**Hand-over after the visit to the limb-fitting clinic**

The clinic fits adults who have lost a hand below the elbow. They want a powered artificial right hand with jointed fingers and a thumb, about 13 a year. Their own bench does the repairs with hand tools, so worn pieces must come out without cutting anything.

What wearers ask for:
- A full-hand grip that wraps round uneven things without steering each finger, and a fingertip pinch for cards and coins.
- Hold a 4.5 kg cylinder. Squeeze a bottle about 60 mm across with 45 N or more.
- Pinch with at least 12 N, never more than 30 N.
- Open to 70 mm between thumb and index fingertip. Close in 2.5 s.
- Keep hold when the current stops.
- A touch on the fingertips must be able to start a grasp.

Limits:
- 570 g complete, without battery.
- At most 220 mm from wrist face to longest fingertip, and 100 mm across the palm.
- Behind the wrist face, the forearm has room 80 mm long and 30 mm across.
- The forearm's end plate centres on a 39 mm rim and takes three M3 screws on a 32 mm circle.
- The wearer carries the clinic's 12 V battery and control box, 35 W at most. The box can reverse its output and limit the current. One detachable cable joins it to the hand.
- Dry daily use, with sweat and damp air. 100,000 grasps between overhauls.

Works cost should stay under €5,000 a hand. We are a small precision machine shop with two fitters. Thirteen hands a year can't pay for production dies, and our foundry offers no lost-wax casting.

---

## What the grip asks of the knuckles

A 4.5 kg cylinder weighs 44 N. Hung on the middle segments, 56 mm from the knuckles, it asks 44 × 0.056 = 2.5 N m of the four fingers together. The bottle asks more: 45 N at 80 mm is 3.6 N m. I design for 4.2 N m.

The pinch has a floor and a ceiling, so its force must not depend on the motor alone. Holding without current calls for a drive that locks.

## One motor or several

| Question | Chosen | Alternative | Why it loses |
|---|---|---|---|
| Drive | one 70 g gearmotor | one per digit | even at half that mass, five weigh 175 g of the 570, and cost five gearheads and five drivers |
| Sharing force | beam and rockers | rigid link to all fingers | the first finger to touch stops the rest |
| | | cords and pulleys | cords stretch, and the clinic must retension them |
| Holding | worm | spur gears and brake | the brake adds mass and another part to fail |
| Choosing the grasp | direction of the motor | second motor for the thumb | another 70 g |
| Palm | sand casting | milled from solid | a block of 88 × 118 × 45 mm weighs 1.26 kg, nearly all of it chips |

The cost aim settles the first and last rows. The casting's 3 mm walls will count against the mass.

## From motor to crank

The 16 mm motor and its 21:1 head lie behind the wrist, all but the head's first 7 mm. A single-start worm drives a 36-tooth bronze rim. Module 0.8 on a 9.6 mm pitch diameter gives a lead angle of 4.8°, which locks if friction exceeds tan 4.8° × cos 20° = 0.08.

The crank has a 7 mm throw. For a fist I allow 580 N on the balance beam. The cross lever carries the beam 35 mm from its pivot and is driven at 55 mm, so the drive link pushes with 580 × 35/55 = 370 N. The thumb's share adds at most 120 N, so the crank needs 490 N × 7 mm = 3.4 N m.

The drive's peak is 4.8 N m. With a worm efficiency of 0.43, that takes 4.8/(36 × 0.43) = 0.31 N m from a head good for 0.6. With 0.8 in the head, it takes 18 mN m from a motor that stalls at 30.

The worm's thrust is then 4.8 N m/14.4 mm = 333 N. A 688 ball bearing meets it both ways, between the worm's collar and an E-clip. But its static rating is about 590 N, and pure thrust on so small and light a bearing should stay under a quarter of that, about 150 N. A stronger bearing or added thrust washers must go in, and their room has to be worked out. The gearhead's shaft slides in a D-shaped bore, so the thrust stays off it.

The crank hangs below its axle's seat. The axle therefore has an end 13 mm across and 9 mm long that is pressed into the palm, and its screw only holds a washer.

## Letting four fingers stop separately

The cross lever carries the beam. One end of the beam holds the rocker for index and middle finger, the other the rocker for ring and little finger. Each rocker swings 19.5° either way, until a hardened 3 mm pin meets the ends of slots in both beam plates. A 410 N rod push, 11 mm from the rocker's pivot, loads that pin 7 mm out with about 640 N. In double shear that is 45 MPa.

Beam and drive link are twin plates with the rockers and thumb link between them, so the rocker pivots and stop pins are held on both sides. Two long return springs keep the rockers centred in an empty hand.

## Fingers that curl by themselves

Each finger has three segments and two inner links, so turning the knuckle bends the outer joints. The push rod acts on a cross pin on the back side of the knuckle. Its lever is 6 mm with the finger straight, 7.5 mm at 37° and 5.3 mm at 82°. A heel on the first segment meets the palm's rim at 3° of backward bend, so a push on an open finger goes into the palm.

Each segment's root is a ball in the cup of the one before. The cup walls are 0.85 mm on the first segments and 0.65 to 0.75 mm on the middle ones. Sand can't fill that, so the segments are milled from bar.

## A thumb that waits, then yields

The crank pin carries a floating link. Its tail pushes the fingers and its slot moves the thumb. In a fist a spring holds the thumb open until the fingers meet something. The block then slides up to 5.2 mm in the slot and the thumb closes over them.

Turned the other way, the crank brings an arm of the beam against the drive link. The beam can't swing, so index and middle finger press though the other two meet nothing. The thumb's axle is tilted 20° and yawed 8°, so that its pad comes down between them.

A compression spring in the thumb's drive sets the pinch. Its rate is 81,500 × 1.8⁴/(8 × 7.2³ × 4.5) = 64 N/mm, and 1.6 mm of preload gives 102 N. Through levers of 10, 9.5, 12 and 87 mm this is 102 × 10/9.5 × 12/87 = 15 N on the pad. After its full 16° the spring pushes with 255 N on a lever of only 6.8 mm, which is 25 N on the pad.

## Thirteen sets of pieces

| Pieces | Material | Process and what it asks |
|---|---|---|
| Palm, thumb | aluminium A356 | sand cast, milled, painted; walls about 3 mm, draft on the palm |
| Finger segments, back cover | aluminium 6061-T6 | milled, painted |
| Adapter, mount, sleeve, end cap | aluminium 6061-T6 | turned, anodised |
| Cross lever, bell crank, relief lever, thumb bracket | aluminium 7075-T6 | milled, anodised |
| Links, rockers, beam plates | stainless spring steel 301 | laser cut from 1.52 and 1.9 mm sheet, holes reamed; no dies |
| Axle, posts, studs, stop pins | stainless steel 420 | turned, hardened, ground |
| Wheel hub, knuckle brackets, bushes except the cross lever's | phosphor bronze | turned or milled |
| Worm | 16MnCr5 | turned, broached, case-hardened, ground |
| Rods, forks, spring posts | stainless steel 303 | turned or milled |
| Return springs; thumb and relief springs | stainless steel 304; spring steel, zinc plated | coiled; the relief spring from valve-spring wire, shot-peened, and baked straight after plating to drive out the hydrogen that would make it brittle |
| Pads | rubber NR | moulded in simple moulds |

Gearmotor, wheel rim, potentiometer, bearing, the cross lever's PTFE-lined bush, rod ends, socket, dowels, clips and screws are bought. Cutting a throated rim would need a hob that 13 wheels don't repay.

## Touch and wiring

Each fingertip pad covers a disc of pressure-conductive rubber on a small comb electrode. The 0.7 mm leads run inside the segments, close to the pivots, to a board in the palm. Thumb, index and middle finger call for a pinch; ring and little finger call for a fist. A potentiometer on the wheel reports the crank's angle.

A five-core lead passes the motor to a seven-pole socket in the end cap. The other two poles feed the motor.

## Building it and opening it again

1. Press bush, posts and axle into the palm. Swing in the thumb and screw down its bracket, then fit the board.
2. Fit the wheel. Wind the worm into it with the complete motor unit.
3. Fit bell crank and relief lever, then the cross lever with beam and rockers.
4. Slide the finished fingers in from the front. From the palm side, press in the sleeves that locate their brackets, then the screws. Screw the rods' forks to the rockers.
5. Clip on the links, hook on the springs, set the rods and close the cover.

Three screws open the back for service. The levers come off with E-clips; the thumb's two levers also need the steel pin between them driven back.

## Check against the brief

- **4.5 kg:** met; 2.5 N m needed, and at least 580 N × 5.3 mm = 3.1 N m available.
- **45 N on a 60 mm bottle:** to be tested with friction; the sum gives about 53 N with the knuckles half bent. Near a shut fist it falls to 38 N at the same 80 mm.
- **Pinch 12 to 30 N:** 15 to 25 N by the sums above; to be tested with friction.
- **Opening 70 mm:** met, about 79 mm.
- **Closing in 2.5 s:** met running free; 178° at 95°/s is 1.9 s.
- **Both grasps, uneven things:** provided. The pinch uses half-bent fingers, because fixed links can't keep them straighter.
- **Hold without current:** to be tested with greased gears. Letting go without power is missed: the hand must come off the forearm and the three wrist screws must come out. A wearer could stay locked to a rail, so the worm needs a release that the other hand can turn from outside without tools. Where it fits has to be worked out, and it adds mass.
- **Touch start:** provided; sensitivity to be tested.
- **570 g:** missed. The estimate is 148 for palm and cover, 152 for fingers, 65 for thumb, 175 for gearing and levers and 110 for motor and housing: 650 g. The palm's walls must be milled thinner, and how far strength allows that has to be worked out. But the excess of 80 g is over half of palm and cover, so I must ask the clinic how much of it is acceptable.
- **Size:** met for the hand; 197 mm long, 87 mm across. Not shown behind the wrist face: the housing is 65 mm long, 25 mm across beyond the flange. That leaves 15 mm for the cable's plug and bend. The plug is still to be chosen, and if none is short enough, the housing must be shortened.
- **End plate:** met; 39 mm rim, three M3 on 32 mm.
- **12 V, 35 W:** met; the box is set to 2 A, which is 24 W.
- **One detachable cable:** met; one seven-pole socket carries power and signals.
- **Sweat and damp:** to be tested. The slots and punch holes are open, so dirt can enter. The holes need plugs, and a guard for the slots has to be devised.
- **100,000 grasps:** to be tested. The relief spring reaches 1,130 MPa at full travel and is estimated to fall short if every pinch uses all of it. I treat it as a wearing part, but it must last until the overhaul. I therefore have it coiled from valve-spring wire and shot-peened, but its life at that stress has still to be worked out and tested.
- **Bench repair:** met for the levers, with hand tools and a pin punch. To be tested for the fingers, since the pressed sleeves at their brackets must first be pulled out from the palm side. Their bores are plain, so they still need something for a puller to grip. Met for the wheel's axle, the posts of cross lever and bell crank, the crank pin and the thumb's axle, with a hammer and two punches. From blind bores they could only be cut out, so each bore has a hole through its floor. It is 2.5 mm wide behind the posts, the pin and the thumb's axle, which are solid. The wheel's axle has a 2.5 mm vent that would swallow so thin a punch. Its hole is 5.2 mm wide, and a 5 mm punch bears on a ring (5 − 2.5)/2 = 1.25 mm wide round the vent.
- **€5,000:** not costed; suppliers' prices and our own hours must be added up before release. One motor, a cast palm, laser-cut links and standard pins serve it.

Two more points stay open. Joint play should leave about 2 mm of side movement at the fingertips. If trials with coins and cards show that to be too much, the joints need closer fits. With the hand hanging down, the fingers' weight can start the thumb's block early, which brings the thumb in by about 3°. The thumb spring needs more tension, and how much the drive can spare for it has to be calculated.

The model that follows has neither the worm's release, the stronger thrust bearing nor the thinner palm walls yet. I can't release it until they are in, the spring lasts and the clinic has accepted whatever excess mass remains.

design.py (build123d, millimetres) builds the pieces and their assembly, and ends with product, the parts list, where each made piece names the folder of its shop programs. Part 1 of 3:

FILE: design.py
import cmath
import functools
import math
from bisect import bisect
from itertools import accumulate

from build123d import *


# One gearmotor turns a worm and crank wheel. The crank pin carries a floating link that shares its push between thumb and fingers;
# a cross lever, a beam and two rockers share the fingers' part among the four. One way round makes a fist, the other a pinch.
# In a pinch an arm of the beam comes to bear on the drive link, so the index and middle fingers press though the other two meet nothing,
# and a preloaded spring in the thumb's drive sets the force.
# The pinch is between the pads of the thumb and of two half-bent fingers

# ---- Fits and stock
RUN, TIGHT = 0.03, 0.02  # a hole that runs on a dowel is reamed so much over, one that holds it so much under
SHAFT_PLAY, PRESS, FINE_PRESS = 0.04, 0.04, 0.026  # off a pin; on a turned pin or bush, and on a ground or deep-seated one
BUSH_RUN = 0.07  # a thin bush is reamed so much over its dowel; pressing it in closes its bore by 0.02 to 0.03
LINK_SHEET, LEVER_SHEET, LAYER = 1.52, 1.9, 2
LEAD_IN, CLIP_PLAY = 0.3, 0.1
CLEAR = {2: 2.2, 2.5: 2.7, 3: 3.2}  # screw holes

# ---- Fingers. A segment's X runs to the tip, Z to the palm side; its own pivot is the origin.
# Rows: x, half width, back, palm side, fullness. A ball closes each root.
FIRST_ROWS = {
    "long": [(0, 9.6, -11, 11, 2), (3, 9.6, -11.2, 10.6, 2), (6, 9.7, -11.6, 9.1, 2.1), (8.5, 9.9, -11.9, 7.5, 2.2), (11, 10, -12.1, 7.3, 2.3),
             (20, 10, -12.2, 7.6, 2.4), (32, 9.3, -11.3, 7.6, 2.3), (41, 8.8, -10.4, 7.3, 2.1), (49, 8.8, -10.3, 7.3, 2.1)],
    "little": [(0, 8.4, -11, 11, 2), (3, 8.4, -11, 10.6, 2), (6, 8.4, -11, 9.1, 2.1), (8.5, 8.4, -10.9, 7.5, 2.2), (11, 8.4, -10.8, 7.3, 2.3),
               (18, 8.4, -10.5, 7.3, 2.4), (26, 8.1, -10, 6.9, 2.3), (33, 8, -9.6, 6.5, 2.1), (41, 8, -9.5, 6.5, 2.1)]}
MIDDLE_ROWS = {
    "long": [(0, 7.5, -9, 6, 2), (3, 7.5, -9, 5.4, 2), (5.5, 7.6, -9, 4.6, 2.2), (7.5, 7.8, -9.1, 4.7, 2.3), (11, 7.9, -9.1, 5.8, 2.3), (15, 7.6, -9, 6.1, 2.1), (23, 7.6, -9, 6.1, 2.1)],
    "little": [(0, 6.7, -8.2, 5.2, 2), (3, 6.7, -8.2, 4.9, 2), (5.5, 6.8, -8.3, 4.3, 2.2), (7, 6.9, -8.4, 4.4, 2.3), (10, 7, -8.5, 5.2, 2.3), (13, 7, -8.5, 5.5, 2.1), (20, 7, -8.5, 5.5, 2.1)]}
TIP_ROWS = {
    "long": [(0, 6.4, -6.4, 6.4, 2), (3, 6.6, -6.4, 6.2, 2.1), (6, 7.2, -6.5, 6.6, 2.3), (9, 7.4, -6.5, 6.6, 2.6), (13, 7.2, -6.3, 5.6, 2.8), (16, 6.7, -6.1, 4, 2.8)],
    "little": [(0, 5.8, -5.8, 5.8, 2), (3, 6, -5.8, 5.8, 2.1), (6, 6.6, -5.9, 6.1, 2.3), (9, 6.9, -5.9, 6, 2.6), (13, 6.8, -5.7, 5, 2.9), (16, 6.3, -5.5, 3.5, 2.9)]}
# A heel on the back of each first segment meets the palm's rim when the finger is bent back so far
HEEL_ROWS = {"long": [(2, 7.2, -12.6, -4, 3.2), (7, 7.2, -12.6, -4, 3.2), (13, 6.6, -12.2, -4, 2.9), (20, 5, -10.5, -4, 2.4)],
             "little": [(2, 6.4, -12.3, -4, 3.2), (6, 6.4, -12.3, -4, 3.2), (12, 5.8, -11.2, -4, 2.9), (18, 4.5, -9, -4, 2.4)]}
BACK_STOP = 3
FIRST_LENGTH = {"long": 45, "little": 36.5}
MIDDLE_LENGTH = {"long": 21, "short": 18, "little": 17.5}
TIP_LENGTH = 20.3
CUP_GAP, CUP_DEPTH, CUP_FILLET = 0.45, 0.9, 2.5  # round a root, behind it, and between the two
RIM_BACK, FIRST_SLANT, MIDDLE_SLANT = 1.6, 25, 23.5  # a cup's rim lies behind the next pivot, and leans back on the palm side
AXIS_DROP = 1.5  # the middle joint lies so far to the palm side of the finger's centre line
KNUCKLE_PIN, JOINT_PIN, LINK_PIN = 3, 2.5, 2
LONG_BASE, LONG_OUTER, SHORT_BASE, SHORT_OUTER, DRIVE_LUG = -5.2 + 3.7j, -3.7 - 4.3j, 4 + 0j, 3.3 + 3.3j, -4.5 - 6j
LONG_EXTRA, SHORT_LESS = 2.35, 0.7  # link centres against the segment's length
EYE, LINK_WIDTH = 1.8, 2
# The long link is a strut, deeper on its back, and is hollowed where it passes the knuckle pin: places from its two ends, and what its back gains there
LINK_BELLY = {size: [(4.5, -hollow), (7.5, -hollow), (14, 0.7), (-9, 0.7), (-2, 0)] for size, hollow in (("long", 0.35), ("little", 0.5))}
JOINT_SLOT, TONGUE, TONGUE_NOSE, TONGUE_RIB = 4.4, 2.7, 3, 2.6
TONGUE_Y = (JOINT_SLOT / 2 - 0.1 - TONGUE, JOINT_SLOT / 2 - 0.1)
LINK_Y = -JOINT_SLOT / 2 + 0.05
MIDDLE_SLOT_END, TIP_SLOT_END = 6.4, 5.7
ROOT_POCKET, ROOT_ROOF, ROOT_OPEN = 7.1, 8.6, 7  # the hollow of a first segment
ROOT_POCKET_Z, ROOT_POCKET_END = {"long": (-10.2, 6.3), "little": (-8.8, 6.3)}, {"long": 26, "little": 22}
SLIT, SLIT_END, SLIT_FLOOR, STRIP_END = 2.1, 7.2, 2.5, -3.5
ROOF_WAY_Z, ROOF_WAY_END = (0, 6.6), 9  # the long link rises into it in a fist
ACCESS, FIRST_ACCESS, MIDDLE_ACCESS = 2.4, -5, -4  # holes for the inner pins, in line with them at these bends
FIRST_WAY, FIRST_WAY_Z, FIRST_WAY_DEPTH = 4.9, (-7.4, 4.1), 21.5  # the long link's way
LIGHTENING, LIGHTENING_END = {"long": [(4.9, 4.7), (6.5, -3.9)], "little": [(4.2, 4.4), (5.8, -3.55)]}, 5  # a hole on each side of the tongue: diameter and y
LIGHTENING_Z, LIGHTENING_DEPTH = (-6.1, 3), (FIRST_WAY_DEPTH, 31)  # in the long fingers they are milled out to slots
MIDDLE_WAY, MIDDLE_WAY_Z, MIDDLE_WAY_END = 3.3, (-5.3, 3.1), 5.4  # the short link's way
GUIDE_PIN_BACK, GUIDE_PIN_Z = {"long": 21, "little": 19}, 4.5  # the cross pin that the sensor lead is tied to
PAD, PAD_EDGE, PAD_RIM, PAD_X, PAD_SLOPE = (11.5, 2), 1.6, 0.8, 12.4, 24  # a pad's diameter and crown, and its edge under and over the seat
PAD_Z = {"long": 3.6, "little": 2.9}
SENSOR_D, SENSOR_T, SENSOR_RUBBER, SENSOR_WELL = 7.6, 0.6, 0.5, (5.5, 0.8)  # electrode disc, conductive rubber, and room for the solder joints behind
LEAD_HOLE, TIP_BORE = 2, (3, -1.8, 13)
GROMMET_BORE, GROMMET_LENGTH, LINER_BORE, LINER_LENGTH = 1, 2, 2, 4  # silicone sleeves in the lead's hole and the tip's bore
NAIL = (9.5, 9, 0.5)  # root, width and depth of a finger's nail
# Knuckle: x, y, fan, bend as drawn, size, middle segment
KNUCKLE_Z = 16.5
FINGERS = {"index": (-29.5, -107.5, 0.5, 6, "long", "short"), "middle": (-7.5, -110.5, 0, 4, "long", "long"),
           "ring": (14.5, -106, 1, 5, "long", "short"), "little": (35, -98, 2.5, 5, "little", "little")}
KNUCKLE_ROLL = {"middle": 4}  # as it bends, this finger leans toward the index and the thumb
BRACKET_W, BRACKET_SLIT, BRACKET_NOSE, BASE_PIN_Y = 7, (-2.2, 1.6), 3.6, -3.4  # the fork in a knuckle
BRACKET_Z, BRACKET_X, BRACKET_SCREW, BRACKET_NECK = (-0.8, 4.5), (-19, -11.6), -15.3, (-9.6, 0.3)
SLEEVE_D, SLEEVE_LENGTH, SLEEVE_SUNK = 4, 7, 1.5  # a hollow dowel round the bracket's screw takes the rod's push

# ---- Thumb. X runs up its shaft, Z to the pad side.
THUMB_AT, THUMB_LIFT, THUMB_YAW = Vector(-18, -52, 37), 47, 7
THUMB_ROWS = [(0, 17, -17, 17, 2), (5, 16.2, -16.3, 16.2, 2), (9, 14.5, -15.6, 14.4, 2), (14, 12.8, -15, 11, 2.1), (24, 11.4, -15, 7, 2.2), (36, 10.4, -14.2, 5.2, 2.3),
              (50, 9.8, -11, 7, 2.3), (62, 10, -8.6, 11, 2.4), (73, 9.7, -4.6, 16.4, 2.6), (85, 8.8, 2, 22.8, 2.5)]
THUMB_LENGTH, THUMB_WALL, THUMB_GAP = 95, 3.1, 1.1
AXLE_TILT, AXLE_YAW = 20, 8  # the axle lies askew, so that the thumb comes down between index and middle finger
THUMB_POCKET, THUMB_POCKET_FLOOR, THUMB_POCKET_FRONT = 14, 6.8, 8
CHEEK_SLOT, CHEEK_SLOT_Y, CHEEK_SLOT_FLOOR = (24, 6.6), 7.6, 3  # two cross slots leave a rib in each cheek for axle and pin
THUMB_HOLLOW = [(-3, 4.5, -6, 6, 2.2), (1, 5.2, -9, 8.5, 2.2), (4.5, 8.6, -12.2, 12, 2.1), (8, 11.2, -12.4, 11.2, 2), (13, 9.8, -11.9, 8.1, 2.1)]  # in the ball; further on it follows the skin
THUMB_HOLLOW_END = [(74, 6.5, -0.6, 12.4, 2.2), (80, 5.8, 2.8, 12.4, 2.2), (86, 4, 6.4, 11, 2.2)]  # under the pad
THUMB_AXLE, THUMB_AXLE_END, THUMB_LUG, THUMB_ROD_X, THUMB_BUSH, THUMB_EYE = 4, 13.5, 12, -3.8, 6, 5.5
THUMB_PIN_D, THUMB_PIN_ENDS = LINK_PIN + 0.01, (-10.5, 10.5)
THUMB_PAD, THUMB_PAD_AT, THUMB_PAD_SLOPE, THUMB_PAD_DEPTH, THUMB_PAD_RELIEF = (14, 3.2), (86.5, 16), 15, 7, (7.6, 14, 7)  # the tip falls away round the pad
THUMB_NAIL, THUMB_NAIL_SLOPE, THUMB_NAIL_BED = (86, 3.4), 45, (14, 12)  # its root, and its bed's width and radius
ARM_W, ARM_Z, ARM_KNEE, ARM_END, ARM_BOSS = 6.35, (29.5, 34.5), 13, -20.5, (12, 17)  # the thumb bracket's foot, and its boss in the palm
ARM_SCREWS, ARM_WELL = {-23.5: 36.6, -30: 38.4}, 5  # each screw's y and the floor of its counterbore; the heads lie flush, under the paint

# ---- Palm. Rows: distance from the wrist, thumb side, little finger's side, back, palm, fullness of palm and back.
PALM_ROWS = [(-3, -19, 23, 2.5, 42.5, 2.2, 2.2), (0, -19.3, 23.5, 2.5, 42.5, 2.2, 2.2), (8, -21.5, 25.5, 2.5, 42, 2.2, 2.4), (16, -25, 28, 2.3, 41, 2.3, 2.8), (26, -29.5, 34, 2, 40.5, 2.6, 3.2),
             (38, -34, 40.5, 1.5, 38.5, 2.9, 3.2), (52, -38.5, 43.5, 1, 35.5, 3.1, 3.2), (68, -41.3, 43.5, 0.5, 32.5, 3.2, 3.3), (84, -42, 44.8, 0, 31, 3.4, 3.6),
             (98, -41.8, 45.5, 0.8, 29.5, 3.8, 4.2), (118, -41, 45, 3, 27.5, 4, 4.8)]
# Mounds and valleys: x, y, width, length, height
PALM_MOUNDS = [(-20, -42, 15, 22, 6), (28, -48, 13, 22, 2.5), (5, -68, 15, 18, -2.2), (-18.5, -107, 4.2, 15, -5), (3.5, -107, 4.2, 18, -5), (25, -101, 4.2, 17, -4.6)]
BACK_MOUNDS = [(-18.5, -114, 4.5, 11, 4), (3.5, -114, 4.5, 11, 4), (25, -108, 4.5, 11, 4), (40, -106, 8, 10, -0.3), (-34, -114, 8, 10, -0.7)]
PARTING, DRAFT, CAST_FILLET = 19.5, 1.5, 2.2
WALL = 3
WRIST_WALL, FRONT_WALL, SOCKET_GAP, PALM_SLANT = 6, 7, 0.7, 26
ROD_WAY, ROD_WAY_Z, ROD_WAY_DEPTH, ROD_WAY_X = 9.6, 11.5, 13, {"middle": -7, "ring": 14.5, "little": 34.5}  # the rods' forks pass here
SEAT_BOSS, SEAT_LENGTH, SEAT_DEPTH, ARM_SEAT_DEPTH = 12.6, 7.2, 3, 1.5  # the brackets lie in grooves across bosses
HEAD_SUNK, BRACKET_HEAD_Z = 2, {"index": 28.7, "middle": 29.3, "ring": 29.6, "little": 28.9}
COVER_Z, COVER_REAR, COVER_FRONT, COVER_GAP, COVER_WALL, COVER_FILLET = 10, -8, 9, 0.2, 0.9, 2.2
COVER_SCREWS, COVER_HEAD_Z = [(-12.5, -12.5), (14, -12.5), (3.5, -95.5)], (4.6, 4.1, 1.5)
COVER_BOSS, COVER_BOSS_TOP, COVER_RIBS = 7, 15.5, [(-6 + 5j, 6), (6 + 5j, 6), (-8j, 3.5)]  # each boss runs into the nearest wall
COVER_FOOT = [(0, -1), (3, -1), (7, 3), (0, 3)]  # a cone backs the deep countersinks of the two rear screws

# ---- Worm drive
MOTOR_Z, MODULE, TEETH, WORM_D, BACKLASH = 22, 0.8, 36, 9.6, 0.06
LEAD = math.pi * MODULE
WHEEL_AT = complex((WORM_D + MODULE * TEETH) / 2, -38.5)
WHEEL_FACE, RIM_D, RIM_BORE, RIM_SHOULDER = 6, 30.8, 22, (23.2, 0.8)
KEY, KEY_SUNK, KEY_ANGLE = 2, 1.2, 40  # DIN 6885 A, under teeth that never meet the worm
WHEEL_BOTTOM, WHEEL_TOP, WHEEL_NECK, NECK_FLAT, WHEEL_STEP = 16.2, 27.4, 12, 5.4, 22.6
WHEEL_POCKET, WHEEL_POCKET_ARC, WHEEL_WEB = (7.5, 4.4), (135, 190), 1  # radius and width; start and sweep from the key
AXLE_D, AXLE_ROOT, AXLE_WASHER, AXLE_PLAY, AXLE_THREAD = 6, 9, (8.2, 1.85), 0.1, 7.5
AXLE_SEAT, AXLE_CUP = (13, 9), (9, 7)  # diameter and length of the end that is pressed into the palm, and of its hollow
AXLE_PUNCH = 5.2  # the palm's hole over that hollow; a punch as thin as the others would slip into the axle's vent
WORM_THREAD, WORM_NECK, WORM_NOSE, WORM_END = 12, 6.4, 4, -54.5
BUSH_D, BUSH_FLANGE, LUG_D, LUG_Y = 6, 0.8, 10.5, (-55, -49.5)
BEARING, BEARING_RINGS, BEARING_Y, SHOULDER_BORE, WORM_COLLAR = (8, 16, 5), (10.6, 13.8), -18, 14, (10, 1.5)  # 688, between the worm's collar and an E-clip
WORM_BORE, CHIP_ROOM = 6.2, (2.5, 20)  # the gearhead's shaft slides in the worm, which keeps the thrust off it
MOTOR_FACE, MOTOR_D, MOTOR_PILOT, MOTOR_SHAFT, SHAFT_FLAT, MOTOR_SCREWS = -7, 16, 7, (3, 10), 1, 13
MOTOR_LENGTH = 22 + 40  # the two-stage head, and a motor long enough for 30 mN m at stall
SHAFT_BORE, BORE_FLAT = MOTOR_SHAFT[0] + SHAFT_PLAY, SHAFT_FLAT + SHAFT_PLAY / 2
POT_D, POT_ROTOR, POT_Z, POT_EAR = 21, 14, (25.3, 27.3), -13j  # the potentiometer on the wheel's neck
# ---- The cylinder behind the wrist: adapter, black mount, sleeve, black cap
HOUSING_D, MOUNT_D, HOUSING_THREAD, HOUSING_PITCH, HOUSING_BORE = 24, 25, 22, 0.75, 20.1
BANDS = (16, 25, 46, 62.5)
SPIGOT_D, SPIGOT_END, NOSE_D, NOSE_END, FLANGE, WRIST_SCREWS = 24, -14.8, 19.5, -19.2, (39, 2.2), (16, (90, 210, 330))
ARM_BOLTS, ARM_BOLT_DEPTH = (30, 150, 270), 8  # the forearm's end plate centres on the flange's rim, and takes three M3 on PCD 32
MOUNT_END = BEARING_Y + BEARING[2]  # the mount reaches through the wrist, and holds the bearing's outer ring
MOUNT_SPIGOT, MOUNT_BORE, MOUNT_STEP, MOUNT_RECESS, MOUNT_WAIST = 20.4, 16.5, 18, 2, (18.5, -5, 11)
RECESS_END, RADIAL_SCREW_Y, THREAD_LENGTH, GEARHEAD_WELL = MOUNT_END - 0.2, -9.2, 4.5, (4.2, 3.2)
RADIAL_SUNK, RELIEF, CAP_CHAMFER, SOCKET_PITCH = 0.25, (0.5, 1.3), 1.5, 0.75
HOLLOW_D, ADAPTER_HOLLOW, MOUNT_HOLLOW, CAP_HOLLOW = 22, (-4, 10), (18.5, 24), (1, 13.5)  # recesses that lighten adapter, mount and cap: diameter, and the ends of each
CABLE_ANGLE, ADAPTER_WAY_END, ADAPTER_WAY, MOUNT_WAY = 45, -7, (11.05, 2.5), (8.85, 2.3)  # distance from the axis, and diameter
SOCKET_THREAD, SOCKET_HOLE, SOCKET_ENDS, SOCKET_NUT, CAP_WALL = 10, 10.1, (-2.5, 4.2), (13, 2), 2

# ---- Lever train, x + y j in plan. Thumb link, rockers and forks lie in one plane, between the twin plates of drive link and beam.
TRAIN_Z, LEVER_Z, LEVER_HUB_Z, BELL_Z = 11.15, (14.6, 18.6), 10, 24.5
CRANK, CRANK_ANGLE, CRANK_SEAT = 7, 125, (5, 5.3)
DOWEL, STUD, POST, POST_BUSH, HUB_D = 3, 4, 5, (7, 10), 9.5  # the posts run in ISO 3547 bushes
LINK_BUSH, LINK_COLLAR = 5.5, 6.6
LEVER_AT, BEAM_AT, DRIVE_AT = -31 - 67.5j, 4 - 72.5j, 24 - 54.5j
BELL_AT, BELL_IN, BELL_OUT, BELL_SPUR = -10.5 - 24.5j, (21.5, -63), (9.5, 180), (8, 165)  # the arms' lengths and angles
BELL_ARM, BELL_TURN, BELL_WAY, LUG_WAY = 3, -35, 6.6, 5.2  # the crank goes in turned clear of its fork, through two notches in the palm's rim
# The relief lever turns on the bell crank's bush and closes the thumb through a spring, which yields at 15 N on the pad, gives 21 N on a card and 25 N at most.
# Its travel is more than the thumb's whole stroke into the pinch.
RELIEF_SPRING, RELIEF_SEAT, RELIEF_Z, YIELD = (9, 1.8, 4.5, 18.6, 17), -10 - 5.8j, 15.5, 16  # diameter, wire, coils, free and fitted length; its seat, from the post
RELIEF_HUB, RELIEF_PIN, RELIEF_PLAY, SEAT_WALL, SEAT_HEIGHT, SPRING_TONGUE, BELL_WEB_Z = (10, 5), (7.3, -94), 0.1, 3, 7.8, 3, 21.5
SPRING_WAY, SPRING_WAY_TURN = 10, -15  # the palm's wall is milled clear of that spring where it lies in a pinch
LINK_TAIL, GIVE, BLOCK, BLOCK_PLAY = (6.3, 147), 5.2, (8, 5), 0.2  # the thumb link's tail, from its slot; the block's travel in that slot
FORK_AT = {"index": -28 - 80.5j, "middle": -6 - 83.5j, "ring": 15.5 - 79j, "little": 35.3 - 71j}
ROCKERS = {"index rocker": ("index", "middle", 0.5, 75), "rocker": ("ring", "little", 0.42, 103)}  # the pivot's place between the forks, and the tail's angle
ROCKER_TAIL, ROCKER_SWING, ROCKER_PLAY, ROCKER_KNEE, BEAM_KNEES = 7, 17, 0.3, 4.5 + 0.8j, (-7 - 72.8j, 14 - 69j)
BEAM_ARM = [(10 - 69j, 3.6), (13.6 - 53j, 2.3), (16.3 - 43.3j, 3)]  # root, waist and tip. In a fist the drive link leans away from it, and leaves the beam free
FORK, FORK_SIZE, FORK_NOSE, FORK_CHEEKS, FORK_SLOTS, FORK_EYE = 8, 5, (4, 2.1), (1.4, 2), (4.2, 5.7), 2.8  # the nose enters the knuckle in a fist
FORK_SCREW = (5, 1.5, 3.5, 2)  # head, its height, and the lengths of shoulder and thread
ROD_D, ROD_HEAD, ROD_FLAT, ROD_FLAT_END, ROD_THREAD = 2.5, 4, 1.6, 3, 7
ROD_LENGTH, ROD_END, ROD_BALL, BALL_WIDTH, ROD_NUT = {"long": 15.5, "short": 10.8}, 9, 4.4, 6.3, (5, 1.25)
POST_HEAD, POST_SHANK, POST_NECK, POST_DROP, LEDGE, LEDGE_R, HOOK_EYE = 3.3, 3.6, (1.8, 1.3), 3.9, 4, 3, 3.4
SPRINGS = {"return": (4, 0.7, 52.9, 54.5), "thumb": (5.4, 0.8, 30.9, 36)}  # diameter, wire, free length to the middle of the hooks' wire, and the span between the posts
WINDINGS = {"return": (58, 0), "thumb": (29, 6)}  # coils, and their initial tension in N; only the thumb spring is close wound
THUMB_SPRING_ANGLE, THUMB_LEDGE_Z = 256, 11
BOARD, BOARD_R, BOARD_T, BOARD_Z, BOARD_SCREWS = [(-14, -77), (31, -77), (31, -57.5), (-2, -57.5), (-14, -66)], 2, 1, 24, [(8.5, -61), (26.5, -61)]
SOCKETS = {**{name: (-4.2 + 6 * k - 73.7j, -90) for k, name in enumerate(FINGERS)}, "angle": (20.3 - 73.7j, -90), "thumb": (-10.7 - 72.5j, 180), "signal": (27.7 - 71j, 0)}  # and the way each faces
LEAD_D, POT_LEAD_D, TRUNK_D, MOTOR_LEAD_D = 0.7, 1.1, 1.7, 1.1
CLIP_AT, CLIP_EYE = (-17.5, -81), 4.4
GRASP = (-178, 75)  # the crank's turn, from a shut fist to a pinch with the pads pressed together
HALF_SHUT, SHUT, FIST, TOUCH = -110, -162, (-176, 4.7), 65.5  # the crank's turn with the fingers half shut, and shut; with the thumb over them, and the block's travel then; with the pads meeting


# ---- Geometry
def blend(rows, t):
    """The row at station t, on curves that pass through the given rows and never overshoot them."""
    rates = [[(q - p) / (b[0] - a[0]) for p, q in zip(a, b)] for a, b in zip(rows, rows[1:])]
    slopes = [rates[0], *([2 * p * q / (p + q) if p * q > 0 else 0 for p, q in zip(a, b)] for a, b in zip(rates, rates[1:])), rates[-1]]
    k = min(max(sum(r[0] <= t for r in rows) - 1, 0), len(rows) - 2)
    h = rows[k + 1][0] - rows[k][0]
    s = (t - rows[k][0]) / h
    return [(1 + 2 * s) * (1 - s) ** 2 * a + s * (1 - s) ** 2 * h * p + s * s * (3 - 2 * s) * b + s * s * (s - 1) * h * q
            for a, b, p, q in zip(rows[k], rows[k + 1], slopes[k], slopes[k + 1])]


def oval(x, half, z0, z1, n):
    points = []
    for k in range(20):
        c, s = math.sin(k * math.pi / 10), -math.cos(k * math.pi / 10)
        r = (abs(c) ** n + abs(s) ** n) ** (-1 / n)
        points.append((x, half * r * c, (z0 + z1) / 2 + (z1 - z0) / 2 * r * s))
    return Wire([Edge.make_spline(points, periodic=True, parameters=list(range(21)))])


def digit(rows, length=None):
    """A smooth body through the rows, with a ball for its root and, given a length, a rounded tip."""
    def shrunk(row, x, f, shift=0):
        mid, high = (row[2] + row[3]) / 2 + shift, (row[3] - row[2]) / 2
        return x, row[1] * f, mid - high * f, mid + high * f, row[4]

    root, last = (rows[0][3] - rows[0][2]) / 2, rows[-1]
    steps = round(last[0] / root * 4.5)
    cuts = [shrunk(rows[0], -root * math.cos(a), math.sin(a)) for a in map(math.radians, range(12, 90, 13))]
    cuts += [blend(rows, last[0] * k / steps) for k in range(steps + 1)]
    if length:
        before = blend(rows, last[0] - 1)
        lean, taper = (last[2] + last[3] - before[2] - before[3]) / 2, (before[1] - last[1]) / last[1]
        for a in map(math.radians, (18, 34, 50, 65, 80)):
            out = (length - last[0]) * math.sin(a)
            cuts.append(shrunk(last, last[0] + out, math.cos(a) * (1 - taper * out), lean * out))
    return Solid.make_loft([oval(*c) for c in cuts])


def palm_point(t, angle, side):
    _, x0, x1, z0, z1, n_palm, n_back = blend(PALM_ROWS, t)
    n, high, mounds = (n_palm, z1 - PARTING, PALM_MOUNDS) if side > 0 else (n_back, z0 - PARTING, BACK_MOUNDS)
    c, s = math.cos(angle), abs(math.sin(angle))
    r = (abs(c) ** n + s ** n) ** (-1 / n)
    x = (x0 + x1) / 2 + ((x1 - x0) / 2 - abs(high) * r * s * math.tan(math.radians(DRAFT + 0.5))) * r * c
    high += sum(h * math.exp(-((x - mx) / wide) ** 2 - ((t + my) / long) ** 2) for mx, my, wide, long, h in mounds)
    return Vector(x, -t, PARTING + high * r * s)


def palm_edge(t, side, wall):
    """The palm's or the back's half of a section, wall inside the skin."""
    angles = [math.pi * k / 160 for k in range(161)]
    fine = [palm_point(t, a, side) for a in angles]
    run, count = [0, *accumulate((b - a).length for a, b in zip(fine, fine[1:]))], 36
    points = []
    for k in range(count + 1):
        i = min(bisect(run, run[-1] * k / count) - 1, 159)
        angle = angles[i] + math.pi / 160 * (run[-1] * k / count - run[i]) / (run[i + 1] - run[i])
        point = palm_point(t, angle, side)
        if wall:
            across = Vector(0, 0, side * math.cos(angle)) if k in (0, count) else palm_point(t, angle + 0.01, side) - palm_point(t, angle - 0.01, side)
            normal = (across.cross(palm_point(t + 0.1, angle, side) - palm_point(t - 0.1, angle, side)) * side).normalized()
            point -= Vector(normal.X, 0, normal.Z) * (wall / (normal.X ** 2 + normal.Z ** 2))
        points.append(point)
    return Edge.make_spline(points, parameters=list(range(count + 1)))


@functools.cache
def palm_body(wall=0):
    first, last = PALM_ROWS[0][0], PALM_ROWS[-1][0]
    return Solid.make_loft([Wire([palm_edge(first + (last - first) * k / 22, side, wall) for side in (1, -1)]) for k in range(23)])


def plan(rear, back, gap=0):
    """The palm's plan from y = rear to a line that runs so far behind the knuckles."""
    line = [(x, y + back + gap) for x, y, *_ in FINGERS.values()]
    return [(-60, rear - gap), (-60, line[0][1] + 4), *line, (60, line[-1][1] + 10), (60, rear - gap)]


def xy(p):
    return p.real, p.imag


def at(p, z):
    return Vector(p.real, p.imag, z)


def turn(degrees):
    return cmath.rect(1, math.radians(degrees))


def heading(p):
    return math.degrees(cmath.phase(p))


def meet(a, from_a, b, from_b, side):
    """Where two links, pinned at a and b, meet."""
    d = abs(b - a)
    return a + (b - a) / d * cmath.rect(from_a, side * math.acos((from_a ** 2 + d * d - from_b ** 2) / (2 * from_a * d)))


def bar(*discs):
    """A lever's outline in the open sketch: discs (centre, radius), each joined to the next by its tangents."""
    for (a, ra), (b, rb) in zip(discs, discs[1:]):
        sides = [(b - a) / abs(b - a) * cmath.rect(1, s * math.acos((ra - rb) / abs(b - a))) for s in (-1, 1)]
        Polygon(*map(xy, (a + ra * sides[0], b + rb * sides[0], b + rb * sides[1], a + ra * sides[1])), align=None)
    for centre, radius in discs:
        with Locations(xy(centre)):
            Circle(radius)


def holes(*pairs):
    for centre, d in pairs:
        with Locations(xy(centre)):
            Circle(d / 2, mode=Mode.SUBTRACT)


def side_plane(y):
    """Sketches in x and z at y; it extrudes toward -y."""
    return Plane.XZ.offset(-y)


def upright(x, y, d, z0, z1, mode=Mode.ADD):
    with Locations((x, y, z0)):
        Cylinder(d / 2, z1 - z0, align=(Align.CENTER, Align.CENTER, Align.MIN), mode=mode)


def tapped(place, d, pitch, depth, through=False):
    """A thread at its major diameter from place along its z, with the tap drill's run-on."""
    run_on = 0 if through else 2 * pitch
    drill = (d - pitch) / 2
    outline = [(0, 0), (d / 2, 0), (d / 2, depth), (0, depth)] if through else [(0, 0), (d / 2, 0), (d / 2, depth), (drill, depth), (drill, depth + run_on), (0, depth + run_on + 0.6 * drill)]
    add(place * turned(outline), mode=Mode.SUBTRACT)


def sink(d):
    return round(2.24 * d + 0.1, 1)


def countersunk(place, d, length, sunk=0, well=0.1):
    """Room for an ISO 10642 screw whose head's face is at place, its shank along -z: the cone runs on for sunk, then a plain well."""
    head, clear = sink(d) / 2, CLEAR[d] / 2
    add(place * turned([(0, -length), (clear, -length), (clear, clear - head), (head + sunk, sunk), (head + sunk, sunk + well), (0, sunk + well)]), mode=Mode.SUBTRACT)


def turned(outline):
    """A solid of revolution about Z from (radius, z) points."""
    return Solid.revolve(Face(Wire.make_polygon([(r, 0, z) for r, z in outline])), 360, Axis.Z)


def lathe(outline):
    with BuildSketch(Plane.XZ) as profile:
        Polygon(*outline, align=None)
    revolve(profile.sketch, Axis.Z)


# ---- Fingers
def radius_of(rows):
    return rows[0][1]


def cup_and_tongue(length, pivot_z, slant, root, nose):
    """A segment's far end: the slanted rim, the cup for the next root, and the ribbed tongue that carries the pivot."""
    with BuildSketch(Plane(origin=(length - RIM_BACK, 0, pivot_z), z_dir=(1, 0, math.tan(math.radians(slant))))) as rim:
        Rectangle(40, 40)
    extrude(rim.sketch, 20, mode=Mode.SUBTRACT)
    radius, floor = root + CUP_GAP, length - root - CUP_DEPTH
    with BuildSketch(Plane.XY.offset(-AXIS_DROP)) as cup:
        Polygon((floor, 0), (length + 10, 0), (length + 10, radius), (floor, radius), align=None)
        fillet(cup.vertices().group_by(Axis.X)[0].sort_by(Axis.Y)[-1], CUP_FILLET)
    with BuildPart(mode=Mode.PRIVATE) as hollow:
        revolve(cup.sketch, Axis((0, 0, -AXIS_DROP), (1, 0, 0)))
        with Locations((floor + TONGUE_RIB, sum(TONGUE_Y) / 2, 0)):
            Box(10, TONGUE, 30, align=(Align.MAX, Align.CENTER, Align.CENTER), mode=Mode.SUBTRACT)
    add(hollow.part, mode=Mode.SUBTRACT)
    pivot = complex(length, pivot_z)
    with BuildSketch(side_plane(TONGUE_Y[1])) as tongue:
        bar((complex(floor + 1, pivot_z), TONGUE_NOSE), (pivot, TONGUE_NOSE), *([(pivot + nose, LINK_PIN)] if nose else []))
        holes((pivot, JOINT_PIN + RUN), *([(pivot + nose, LINK_PIN - TIGHT)] if nose else []))
    extrude(tongue.sketch, TONGUE)


def way(x0, x1, y, width, z):
    """A round-ended channel along a segment."""
    with BuildSketch(Plane.YZ.offset(x0)) as section:
        with Locations((y, (z[0] + z[1]) / 2)):
            SlotOverall(z[1] - z[0], width, rotation=90)
    extrude(section.sketch, x1 - x0, mode=Mode.SUBTRACT)


def cross_holes(*pairs, y0=-20, y1=20):
    with BuildSketch(side_plane(y1)) as bores:
        for centre, d in pairs:
            with Locations(xy(centre)):
                Circle(d / 2)
    extrude(bores.sketch, y1 - y0, mode=Mode.SUBTRACT)


def root_slot(end):
    with Locations((end, 0, 0)):
        Box(20, JOINT_SLOT, 30, align=(Align.MAX, Align.CENTER, Align.CENTER), mode=Mode.SUBTRACT)


def nail(bed, width, radius, reach):
    """A round-rooted patch on the back, sunk at its root and running out at the tip."""
    with BuildPart(mode=Mode.PRIVATE) as relief:
        with BuildSketch(Plane(bed).offset(radius / 2)):
            with Locations((reach, 0)):
                RectangleRounded(2 * reach, width, 0.42 * width)
        extrude(amount=-radius)
        add(bed * Pos(reach, 0, radius) * Rot(0, 90, 0) * Solid.make_cylinder(radius, 6 * reach, Plane.XY.offset(-3 * reach)), mode=Mode.SUBTRACT)
    add(relief.part, mode=Mode.SUBTRACT)


def finger_nail(rows):
    root, width, depth = NAIL
    near, far = blend(rows, root + 1), blend(rows, rows[-1][0])
    half, high, n = far[1], (far[3] - far[2]) / 2, far[4]
    sag = high * (1 - (1 - (width / 2 / half) ** n) ** (1 / n))
    slope = math.degrees(math.atan2(far[2] - near[2] - depth / 3, far[0] - near[0]))
    nail(Pos(near[0], 0, near[2] + depth) * Rot(0, -slope, 0) * Pos(-1, 0, 0), width, (width * width / 4 + sag * sag) / (2 * sag) * 0.9, 10)


def pad_seat(place, d, hole, depth):
    """The flat of a fingertip, with the recess for pad and sensor, the well behind it and the hole for the lead."""
    with Locations(place):
        Cylinder(11, 9, align=(Align.CENTER, Align.CENTER, Align.MIN), mode=Mode.SUBTRACT)
        Cylinder(d / 2 + 0.05, 2 * PAD_EDGE, mode=Mode.SUBTRACT)
        Cylinder(SENSOR_WELL[0] / 2, 2 * (PAD_EDGE + SENSOR_WELL[1]), mode=Mode.SUBTRACT)
        Cylinder(hole / 2, 2 * depth, mode=Mode.SUBTRACT)


def pad_place(size):
    return Pos(PAD_X, 0, PAD_Z[size]) * Rot(0, PAD_SLOPE, 0)


def guide_pin_at(size):
    return complex(FIRST_LENGTH[size] - GUIDE_PIN_BACK[size], GUIDE_PIN_Z)


def heel(size):
    """Its face lies in the plane of the palm's rim when the finger is at its stop."""
    rim = Rot(0, -BACK_STOP, 0) * Rot(0, 0, -FINGERS["little"][2] * (size == "little")) * Pos(-RIM_BACK, 0, 0) * Rot(0, 90 - PALM_SLANT, 0)
    with BuildPart(mode=Mode.PRIVATE) as shoulder:
        add(Solid.make_loft([oval(*row) for row in HEEL_ROWS[size]]))
        split(bisect_by=Plane(rim))
    return shoulder.part


def make_first_segment(size="long"):
    length = FIRST_LENGTH[size]
    with BuildPart() as part:
        add(digit(FIRST_ROWS[size]))
        add(heel(size))
        cup_and_tongue(length, 0, FIRST_SLANT, radius_of(MIDDLE_ROWS[size]), SHORT_BASE)
        way(-15, ROOT_POCKET_END[size], 0, ROOT_POCKET, ROOT_POCKET_Z[size])
        way(-15, ROOF_WAY_END, LINK_Y + LINK_SHEET / 2, MIDDLE_WAY, ROOF_WAY_Z)
        way(length - FIRST_WAY_DEPTH, length, TONGUE_Y[0] - FIRST_WAY / 2, FIRST_WAY, FIRST_WAY_Z)
        for (d, y), depth in zip(LIGHTENING[size], LIGHTENING_DEPTH):
            if size == "long":
                way(length - depth, length, y, d, LIGHTENING_Z)
            with BuildSketch(Plane.YZ.offset(LIGHTENING_END)), Locations((y, -AXIS_DROP)):
                Circle(d / 2)
            extrude(amount=length, mode=Mode.SUBTRACT)
        # The root is open to the back and the rear; a strip stays between the slits for the bracket's prongs
        with BuildSketch(Plane.XY):
            with Locations((ROOT_OPEN - 15, 0)):
                SlotOverall(30, ROOT_POCKET)
        extrude(amount=-15, mode=Mode.SUBTRACT)
        with BuildSketch(side_plane(ROOT_POCKET / 2 - SLIT / 2)):
            Circle(ROOT_ROOF)
            with Locations((ROOT_OPEN - 1, 0)):
                Rectangle(30, 20, align=(Align.MAX, Align.MIN), mode=Mode.INTERSECT)
            with Locations((STRIP_END, 0)):
                Rectangle(20, 20, align=(Align.MAX, Align.MIN))
        extrude(amount=ROOT_POCKET - SLIT, mode=Mode.SUBTRACT)
        with BuildSketch(Plane.XY.offset(SLIT_FLOOR)):
            with GridLocations(0, ROOT_POCKET - SLIT, 1, 2), Locations((SLIT_END - 15, 0)):
                SlotOverall(30, SLIT)
        extrude(amount=15, mode=Mode.SUBTRACT)
        cross_holes((0j, KNUCKLE_PIN - TIGHT), (DRIVE_LUG, LINK_PIN - TIGHT), (guide_pin_at(size), LINK_PIN - TIGHT))
        cross_holes((LONG_BASE * turn(FIRST_ACCESS), ACCESS), y0=0)
    return part.part


def make_middle_segment(kind="long"):
    size, length = "little" if kind == "little" else "long", MIDDLE_LENGTH[kind]
    with BuildPart() as part:
        add(digit(MIDDLE_ROWS[size]))
        cup_and_tongue(length, -AXIS_DROP, MIDDLE_SLANT, radius_of(TIP_ROWS[size]), None)
        root_slot(MIDDLE_SLOT_END)
        way(MIDDLE_WAY_END, length, TONGUE_Y[0] - MIDDLE_WAY / 2, MIDDLE_WAY, MIDDLE_WAY_Z)
        cross_holes((0j, JOINT_PIN - TIGHT), (LONG_OUTER, LINK_PIN - TIGHT))
        cross_holes((SHORT_BASE * turn(MIDDLE_ACCESS), ACCESS), y0=0)
    return part.part


def make_tip_segment(size="long"):
    d, z, depth = TIP_BORE
    with BuildPart() as part:
        add(digit(TIP_ROWS[size], TIP_LENGTH))
        finger_nail(TIP_ROWS[size])
        pad_seat(pad_place(size), PAD[0], LEAD_HOLE, PAD_Z[size] - z)
        root_slot(TIP_SLOT_END)
        with BuildSketch(Plane.YZ):
            with Locations((0, z)):
                Circle(d / 2)
        extrude(amount=depth, mode=Mode.SUBTRACT)
        cross_holes((0j, JOINT_PIN - TIGHT), (SHORT_OUTER, LINK_PIN - TIGHT))
    return part.part


def make_finger_link(centres, belly=()):
    half = LINK_WIDTH / 2
    with BuildPart() as part:
        with BuildSketch():
            Polygon((0, -half), *((x % centres, -half - more) for x, more in belly), (centres, -half), (centres, half), (0, half), align=None)
            with Locations((0, 0), (centres, 0)):
                Circle(EYE)
            holes((0j, LINK_PIN + RUN), (centres + 0j, LINK_PIN + RUN))
        extrude(amount=LINK_SHEET)
    return part.part


def make_long_link(size="long"):
    return make_finger_link(FIRST_LENGTH[size] + LONG_EXTRA, LINK_BELLY[size])


def make_short_link(kind="long"):
    return make_finger_link(MIDDLE_LENGTH[kind] - SHORT_LESS)


def make_knuckle_bracket():
    (rear, front), (low, high) = BRACKET_X, BRACKET_Z
    with BuildPart() as part:
        with BuildSketch(side_plane(BRACKET_W / 2)):
            bar((0j, BRACKET_NOSE), (LONG_BASE, 2.2))
            Polygon((rear, low), (front - 1, low), BRACKET_NECK, (-1.5, -2.5), (-4, high), (rear, high), align=None)
            holes((0j, KNUCKLE_PIN + RUN), (LONG_BASE, LINK_PIN - TIGHT))
        extrude(amount=BRACKET_W)
        with Locations((front, BRACKET_SLIT[0], 0)):
            Box(30, BRACKET_SLIT[1] - BRACKET_SLIT[0], 30, align=(Align.MIN, Align.MIN, Align.CENTER), mode=Mode.SUBTRACT)
        upright(BRACKET_SCREW, 0, SLEEVE_D + PRESS + RUN, high - SLEEVE_SUNK, high, Mode.SUBTRACT)
        tapped(Pos(BRACKET_SCREW, 0, low), 2.5, 0.45, high - low, through=True)
    return part.part


def make_bracket_sleeve():
    r, bore = (SLEEVE_D + PRESS) / 2, CLEAR[2.5] / 2
    with BuildPart() as part:
        lathe([(bore, 0), (r - 0.2, 0), (r, 0.2), (r, SLEEVE_LENGTH), (bore, SLEEVE_LENGTH)])
    return part.part


def make_tongue_pin():
    return make_dowel(LINK_PIN, JOINT_SLOT - 0.1)


def make_pad(size=PAD):
    r, crown, room = size[0] / 2, size[1], SENSOR_T + SENSOR_RUBBER - PAD_EDGE
    with BuildPart() as part:
        with BuildSketch(Plane.XZ):
            with BuildLine():
                Polyline((0, PAD_RIM + crown), (0, room), (SENSOR_D / 2 + 0.1, room), (SENSOR_D / 2 + 0.2, -PAD_EDGE), (r - 0.05, -PAD_EDGE), (r, PAD_RIM))
                RadiusArc((0, PAD_RIM + crown), (r, PAD_RIM), (r * r + crown ** 2) / (2 * crown))
            make_face()
        revolve(axis=Axis.Z)
    return part.part


def make_touch_sensor():
    """Two gold combs face the conductive rubber; the lead is soldered to the back."""
    return make_ring(SENSOR_D, 0, SENSOR_T)


# ---- Thumb
THUMB_PLACE = Pos(THUMB_AT) * Rot(0, 0, -90 - THUMB_YAW) * Rot(0, -THUMB_LIFT, 0) * Rot(180, 0, 0)
AXLE_TURN = Rot(0, -AXLE_TILT, AXLE_YAW)  # x along the axle, y to the wrist
THUMB_HINGE = THUMB_PLACE.inverse() * Pos(THUMB_AT) * AXLE_TURN  # the same, as it lies in the thumb
THUMB_PAD_PLACE = Pos(THUMB_PAD_AT[0], 0, THUMB_PAD_AT[1]) * Rot(0, THUMB_PAD_SLOPE, 0)
THUMB_NAIL_PLACE = Pos(THUMB_NAIL[0], 0, THUMB_NAIL[1]) * Rot(0, -THUMB_NAIL_SLOPE, 0)


def thumb_hollow():
    rows = [blend(THUMB_ROWS, x) for x in range(20, 70, 6)]
    cuts = [(x, half - THUMB_WALL, z0 + 1.05 * THUMB_WALL, z1 - 1.05 * THUMB_WALL, n) for x, half, z0, z1, n in rows]
    return Solid.make_loft([oval(*c) for c in [*THUMB_HOLLOW, *cuts, *THUMB_HOLLOW_END]])


def thumb_pocket():
    with BuildPart(mode=Mode.PRIVATE) as room:
        with BuildSketch(Plane(THUMB_HINGE).offset(THUMB_POCKET_FLOOR)):
            with Locations((0, 17 - THUMB_POCKET_FRONT)):
                RectangleRounded(THUMB_POCKET, 34, 3.3)
        extrude(amount=-30)
        with BuildSketch(Plane(THUMB_HINGE).offset(CHEEK_SLOT_FLOOR)):
            with GridLocations(0, 2 * CHEEK_SLOT_Y, 1, 2):
                SlotOverall(*CHEEK_SLOT)
        extrude(amount=-25)
    return room.part


def along_axle(place, d, x0, x1, z=0):
    with BuildSketch(Plane(place * Pos(x0, 0, z) * Rot(0, 90, 0))) as bore:
        Circle(d / 2)
    extrude(bore.sketch, x1 - x0, mode=Mode.SUBTRACT)


def make_thumb():
    seat, outer, fall = THUMB_PAD_RELIEF
    with BuildPart() as part:
        add(digit(THUMB_ROWS, THUMB_LENGTH))
        nail(THUMB_NAIL_PLACE, *THUMB_NAIL_BED, 10)
        add(thumb_hollow(), mode=Mode.SUBTRACT)
        pad_seat(THUMB_PAD_PLACE, THUMB_PAD[0], SENSOR_WELL[0], THUMB_PAD_DEPTH)
        with BuildPart(mode=Mode.SUBTRACT):
            add(THUMB_PAD_PLACE * turned([(seat, 0), (outer, -fall), (outer, 8), (seat, 8)]))
            split(bisect_by=Plane(THUMB_PAD_PLACE * Rot(0, 90, 0)))
        add(thumb_pocket(), mode=Mode.SUBTRACT)
        along_axle(THUMB_HINGE, THUMB_AXLE - TIGHT, -THUMB_AXLE_END, 20)
        along_axle(THUMB_HINGE, PUNCH_HOLE, -20, 0)  # a punch drives the axle out through here
        along_axle(THUMB_HINGE, LINK_PIN, -20, 0, -THUMB_LUG)
        along_axle(THUMB_HINGE, THUMB_AXLE, 0, 20, -THUMB_LUG)
    return part.part


def make_thumb_pad():
    return make_pad(THUMB_PAD)


def make_thumb_bracket():
    """Its origin is the thumb's centre."""
    low, high = (z - THUMB_AT.Z for z in ARM_Z)
    end = ARM_END - THUMB_AT.Y
    with BuildPart() as part:
        with BuildSketch(Plane.YZ):
            bar((0j, THUMB_EYE), (complex(ARM_KNEE, (low + high) / 2), (high - low) / 2))
            Polygon((ARM_KNEE, low), (end, low), (end, high), (ARM_KNEE, high), align=None)
        extrude(amount=ARM_W / 2, both=True)
        along_axle(AXLE_TURN, THUMB_BUSH, -10, 10)
        for y in ARM_SCREWS:
            tapped(Pos(0, y - THUMB_AT.Y, low), 2.5, 0.45, high - low, through=True)
    return part.part


def make_thumb_bush():
    """Its ends keep the thumb in the middle of its socket."""
    r, bore, half = (THUMB_BUSH + PRESS) / 2, (THUMB_AXLE + BUSH_RUN) / 2, THUMB_POCKET / 2 - 0.05
    with BuildPart() as part:
        lathe([(bore, -half), (r - LEAD_IN, -half), (r, LEAD_IN - half), (r, half - LEAD_IN), (r - LEAD_IN, half), (bore, half)])
    return part.part


def make_sensor_seat():
    """Closes the core's hole under the thumb's sensor."""
    return make_ring(SENSOR_WELL[0] - SHAFT_PLAY, LEAD_HOLE, GROMMET_LENGTH)


def make_thumb_pin():
    """Its thin end carries the rod end; z = 0 is the shoulder."""
    r, big, (foot, end) = THUMB_PIN_D / 2, (THUMB_AXLE + FINE_PRESS) / 2, THUMB_PIN_ENDS
    with BuildPart() as part:
        lathe([(0, foot), (big - LEAD_IN, foot), (big, foot + LEAD_IN), (big, -LEAD_IN), (big - LEAD_IN, 0), (r, 0), (r, end - LEAD_IN), (r - LEAD_IN, end), (0, end)])
    return part.part


# ---- Palm and back cover
SEAT_Z = KNUCKLE_Z + BRACKET_Z[1]
WRIST = Pos(0, 0, MOTOR_Z) * Rot(-90, 0, 0)  # z runs up the arm

WRIST_HOLES, BOLT_HOLES = ([WRIST * Rot(0, 0, -a) * Pos(WRIST_SCREWS[0], 0, 0) for a in angles] for angles in (WRIST_SCREWS[1], ARM_BOLTS))
BELL_BOTTOM, BELL_TOP = TRAIN_Z + LAYER / 2 + 0.05, BELL_Z + LEVER_SHEET / 2
LEVER_SEAT, BELL_SEAT, WHEEL_SEAT, AXLE_FACE = LEVER_HUB_Z + POST_BUSH[1] + 0.1, BELL_TOP + 0.1, POT_Z[1] + 0.5, WHEEL_TOP + AXLE_PLAY / 2
WHEEL_POST, POST_BOSS, BOARD_BOSS = 20, 9, 5.5
POST_DEPTH, PUNCH_HOLE, LEDGE_HOLE, THREAD_DEPTH, POT_PIN, NOSE_ROOM = 7, 2.5, 2.5, 5.5, 6, 0.5
THUMB_SOCKET, WHEEL_ROOM, BELL_ROOM, POT_HOLE_END = THUMB_ROWS[0][1] + THUMB_GAP, RIM_D + 1.4, HUB_D + 1.5, POT_Z[0] + POT_PIN + 0.8


def arm(length, angle):
    return length * turn(angle)


def rocker_at(name):
    a, b, share, _ = ROCKERS[name]
    return FORK_AT[a] + share * (FORK_AT[b] - FORK_AT[a])


def tail_at(name, swing=0):
    return rocker_at(name) + arm(ROCKER_TAIL, ROCKERS[name][3] + swing)


SPUR_AT = BELL_AT + arm(*BELL_SPUR)
FAR_SEAT = RELIEF_SEAT - RELIEF_SPRING[4] * 1j
SPRING_WAY_ENDS = [BELL_AT + seat * turn(SPRING_WAY_TURN) for seat in (RELIEF_SEAT, FAR_SEAT)]
BELL_WAY_AT, LUG_WAY_AT = (BELL_AT + tip * turn(BELL_TURN) for tip in (arm(*BELL_OUT), RELIEF_SEAT + 0.8j))
# Each spring: its kind, the body that it pulls, and the feet of its fixed and its moving post
SPRING_POSTS = [*(("return", name, at(tail_at(name) + arm(SPRINGS["return"][3], ROCKERS[name][3]), COVER_Z), at(tail_at(name), TRAIN_Z - LEVER_SHEET / 2)) for name in ROCKERS),
                ("thumb", "relief lever", at(SPUR_AT + arm(SPRINGS["thumb"][3], THUMB_SPRING_ANGLE), THUMB_LEDGE_Z), at(SPUR_AT, BELL_BOTTOM))]
ANCHORS = [foot for _, _, foot, _ in SPRING_POSTS]


def knuckle(name):
    x, y, fan, *_ = FINGERS[name]
    return Pos(x, y, KNUCKLE_Z) * Rot(0, 0, fan - 90) * Rot(KNUCKLE_ROLL.get(name, 0), 0, 0)


def cover_bosses(z0, z1, mode=Mode.ADD):
    with BuildSketch(Plane.XY.offset(z0)) as plans:
        for screw, (rib, radius) in zip(COVER_SCREWS, COVER_RIBS):
            bar((complex(*screw), COVER_BOSS / 2), (complex(*screw) + rib, radius))
    extrude(plans.sketch, z1 - z0, mode=mode)


def bracket_head(name):
    return knuckle(name) * Pos(BRACKET_SCREW, 0, BRACKET_HEAD_Z[name] - KNUCKLE_Z)


def arm_heads():
    return [Pos(THUMB_AT.X, y, z) for y, z in ARM_SCREWS.items()]


def cover_heads():
    return [Pos(x, y, z) * Rot(180, 0, 0) for (x, y), z in zip(COVER_SCREWS, COVER_HEAD_Z)]


def palm_bosses():
    """What hangs from the roof and walls into the palm."""
    with BuildPart(mode=Mode.PRIVATE) as bosses:
        with BuildSketch(Plane.XY.offset(WHEEL_SEAT)):
            bar((WHEEL_AT, WHEEL_POST / 2), (WHEEL_AT + POT_EAR, BOARD_BOSS / 2))
        extrude(amount=20)
        upright(*xy(LEVER_AT), POST_BOSS, LEVER_SEAT, 50)
        upright(*xy(BELL_AT), POST_BOSS, BELL_SEAT, 50)
        for x, y in (*BOARD_SCREWS, CLIP_AT):
            upright(x, y, BOARD_BOSS, BOARD_Z, 50)
        cover_bosses(COVER_Z, COVER_BOSS_TOP)
        with BuildSketch(Plane.XY.offset(ARM_Z[1] - ARM_SEAT_DEPTH)):
            with Locations((THUMB_AT.X, ARM_END - 8)):
                RectangleRounded(*ARM_BOSS, 3)
        extrude(amount=20)
        for name in FINGERS:
            with BuildSketch(Plane(knuckle(name) * Pos(BRACKET_SCREW, 0, BRACKET_Z[1] - SEAT_DEPTH))):
                RectangleRounded(SEAT_LENGTH, SEAT_BOSS, 2)
            extrude(amount=20)
        first, second, third = (complex(p.X, p.Y) for p in ANCHORS)
        for z, discs in ((COVER_Z, [(first, LEDGE_R), (second, LEDGE_R + 0.1), (complex(*COVER_SCREWS[1]), LEDGE_R + 0.2)]), (THUMB_LEDGE_Z, [(third, LEDGE_R), (third - 14, LEDGE_R + 0.5)])):
            with BuildSketch(Plane.XY.offset(z)):
                bar(*discs)
            extrude(amount=LEDGE)
        with BuildSketch(side_plane(LUG_Y[1])):
            bar((complex(0, MOTOR_Z), LUG_D / 2), (complex(5.5, 45), LUG_D / 2 + 1))
        extrude(amount=LUG_Y[1] - LUG_Y[0])
    return bosses.part


def palm_room():
    with BuildPart(mode=Mode.PRIVATE) as room:
        add(palm_body(WALL))
        with BuildSketch():
            Polygon(*plan(-WRIST_WALL, FRONT_WALL), align=None)
        extrude(amount=60, dir=(0, 0, 1), mode=Mode.INTERSECT)
        fillet(room.faces().sort_by(Axis.Y)[-1].edges(), CAST_FILLET)
        add(palm_bosses(), mode=Mode.SUBTRACT)
        roof = max(room.faces(), key=lambda face: face.area * (face.center().Z > PARTING))
        feet = [foot for foot in roof.inner_wires() if len(foot.edges()) <= 4 and foot.distance_to((*BOARD_SCREWS[0], 29)) > BOARD_BOSS]
        fillet([edge for foot in feet for edge in foot.edges()], CAST_FILLET)  # the posts that stand clear of their neighbours
    return room.part


def socket_bands():
    """For each finger, the strip of the palm's front that its slanted rim takes: the webs go with the longer neighbour."""
    edges = [-60, FINGERS["index"][0] + 10.6, FINGERS["ring"][0] - 10.6, FINGERS["little"][0] - 9.3, 60]
    return list(zip(FINGERS, edges, edges[1:]))


def thumb_socket():
    with BuildPart(mode=Mode.PRIVATE) as socket:
        with Locations(THUMB_AT):
            Sphere(THUMB_SOCKET, arc_size2=0, align=(Align.CENTER, Align.CENTER, Align.MAX))
            Cylinder(THUMB_SOCKET, 20, align=(Align.CENTER, Align.CENTER, Align.MIN))
    return socket.part
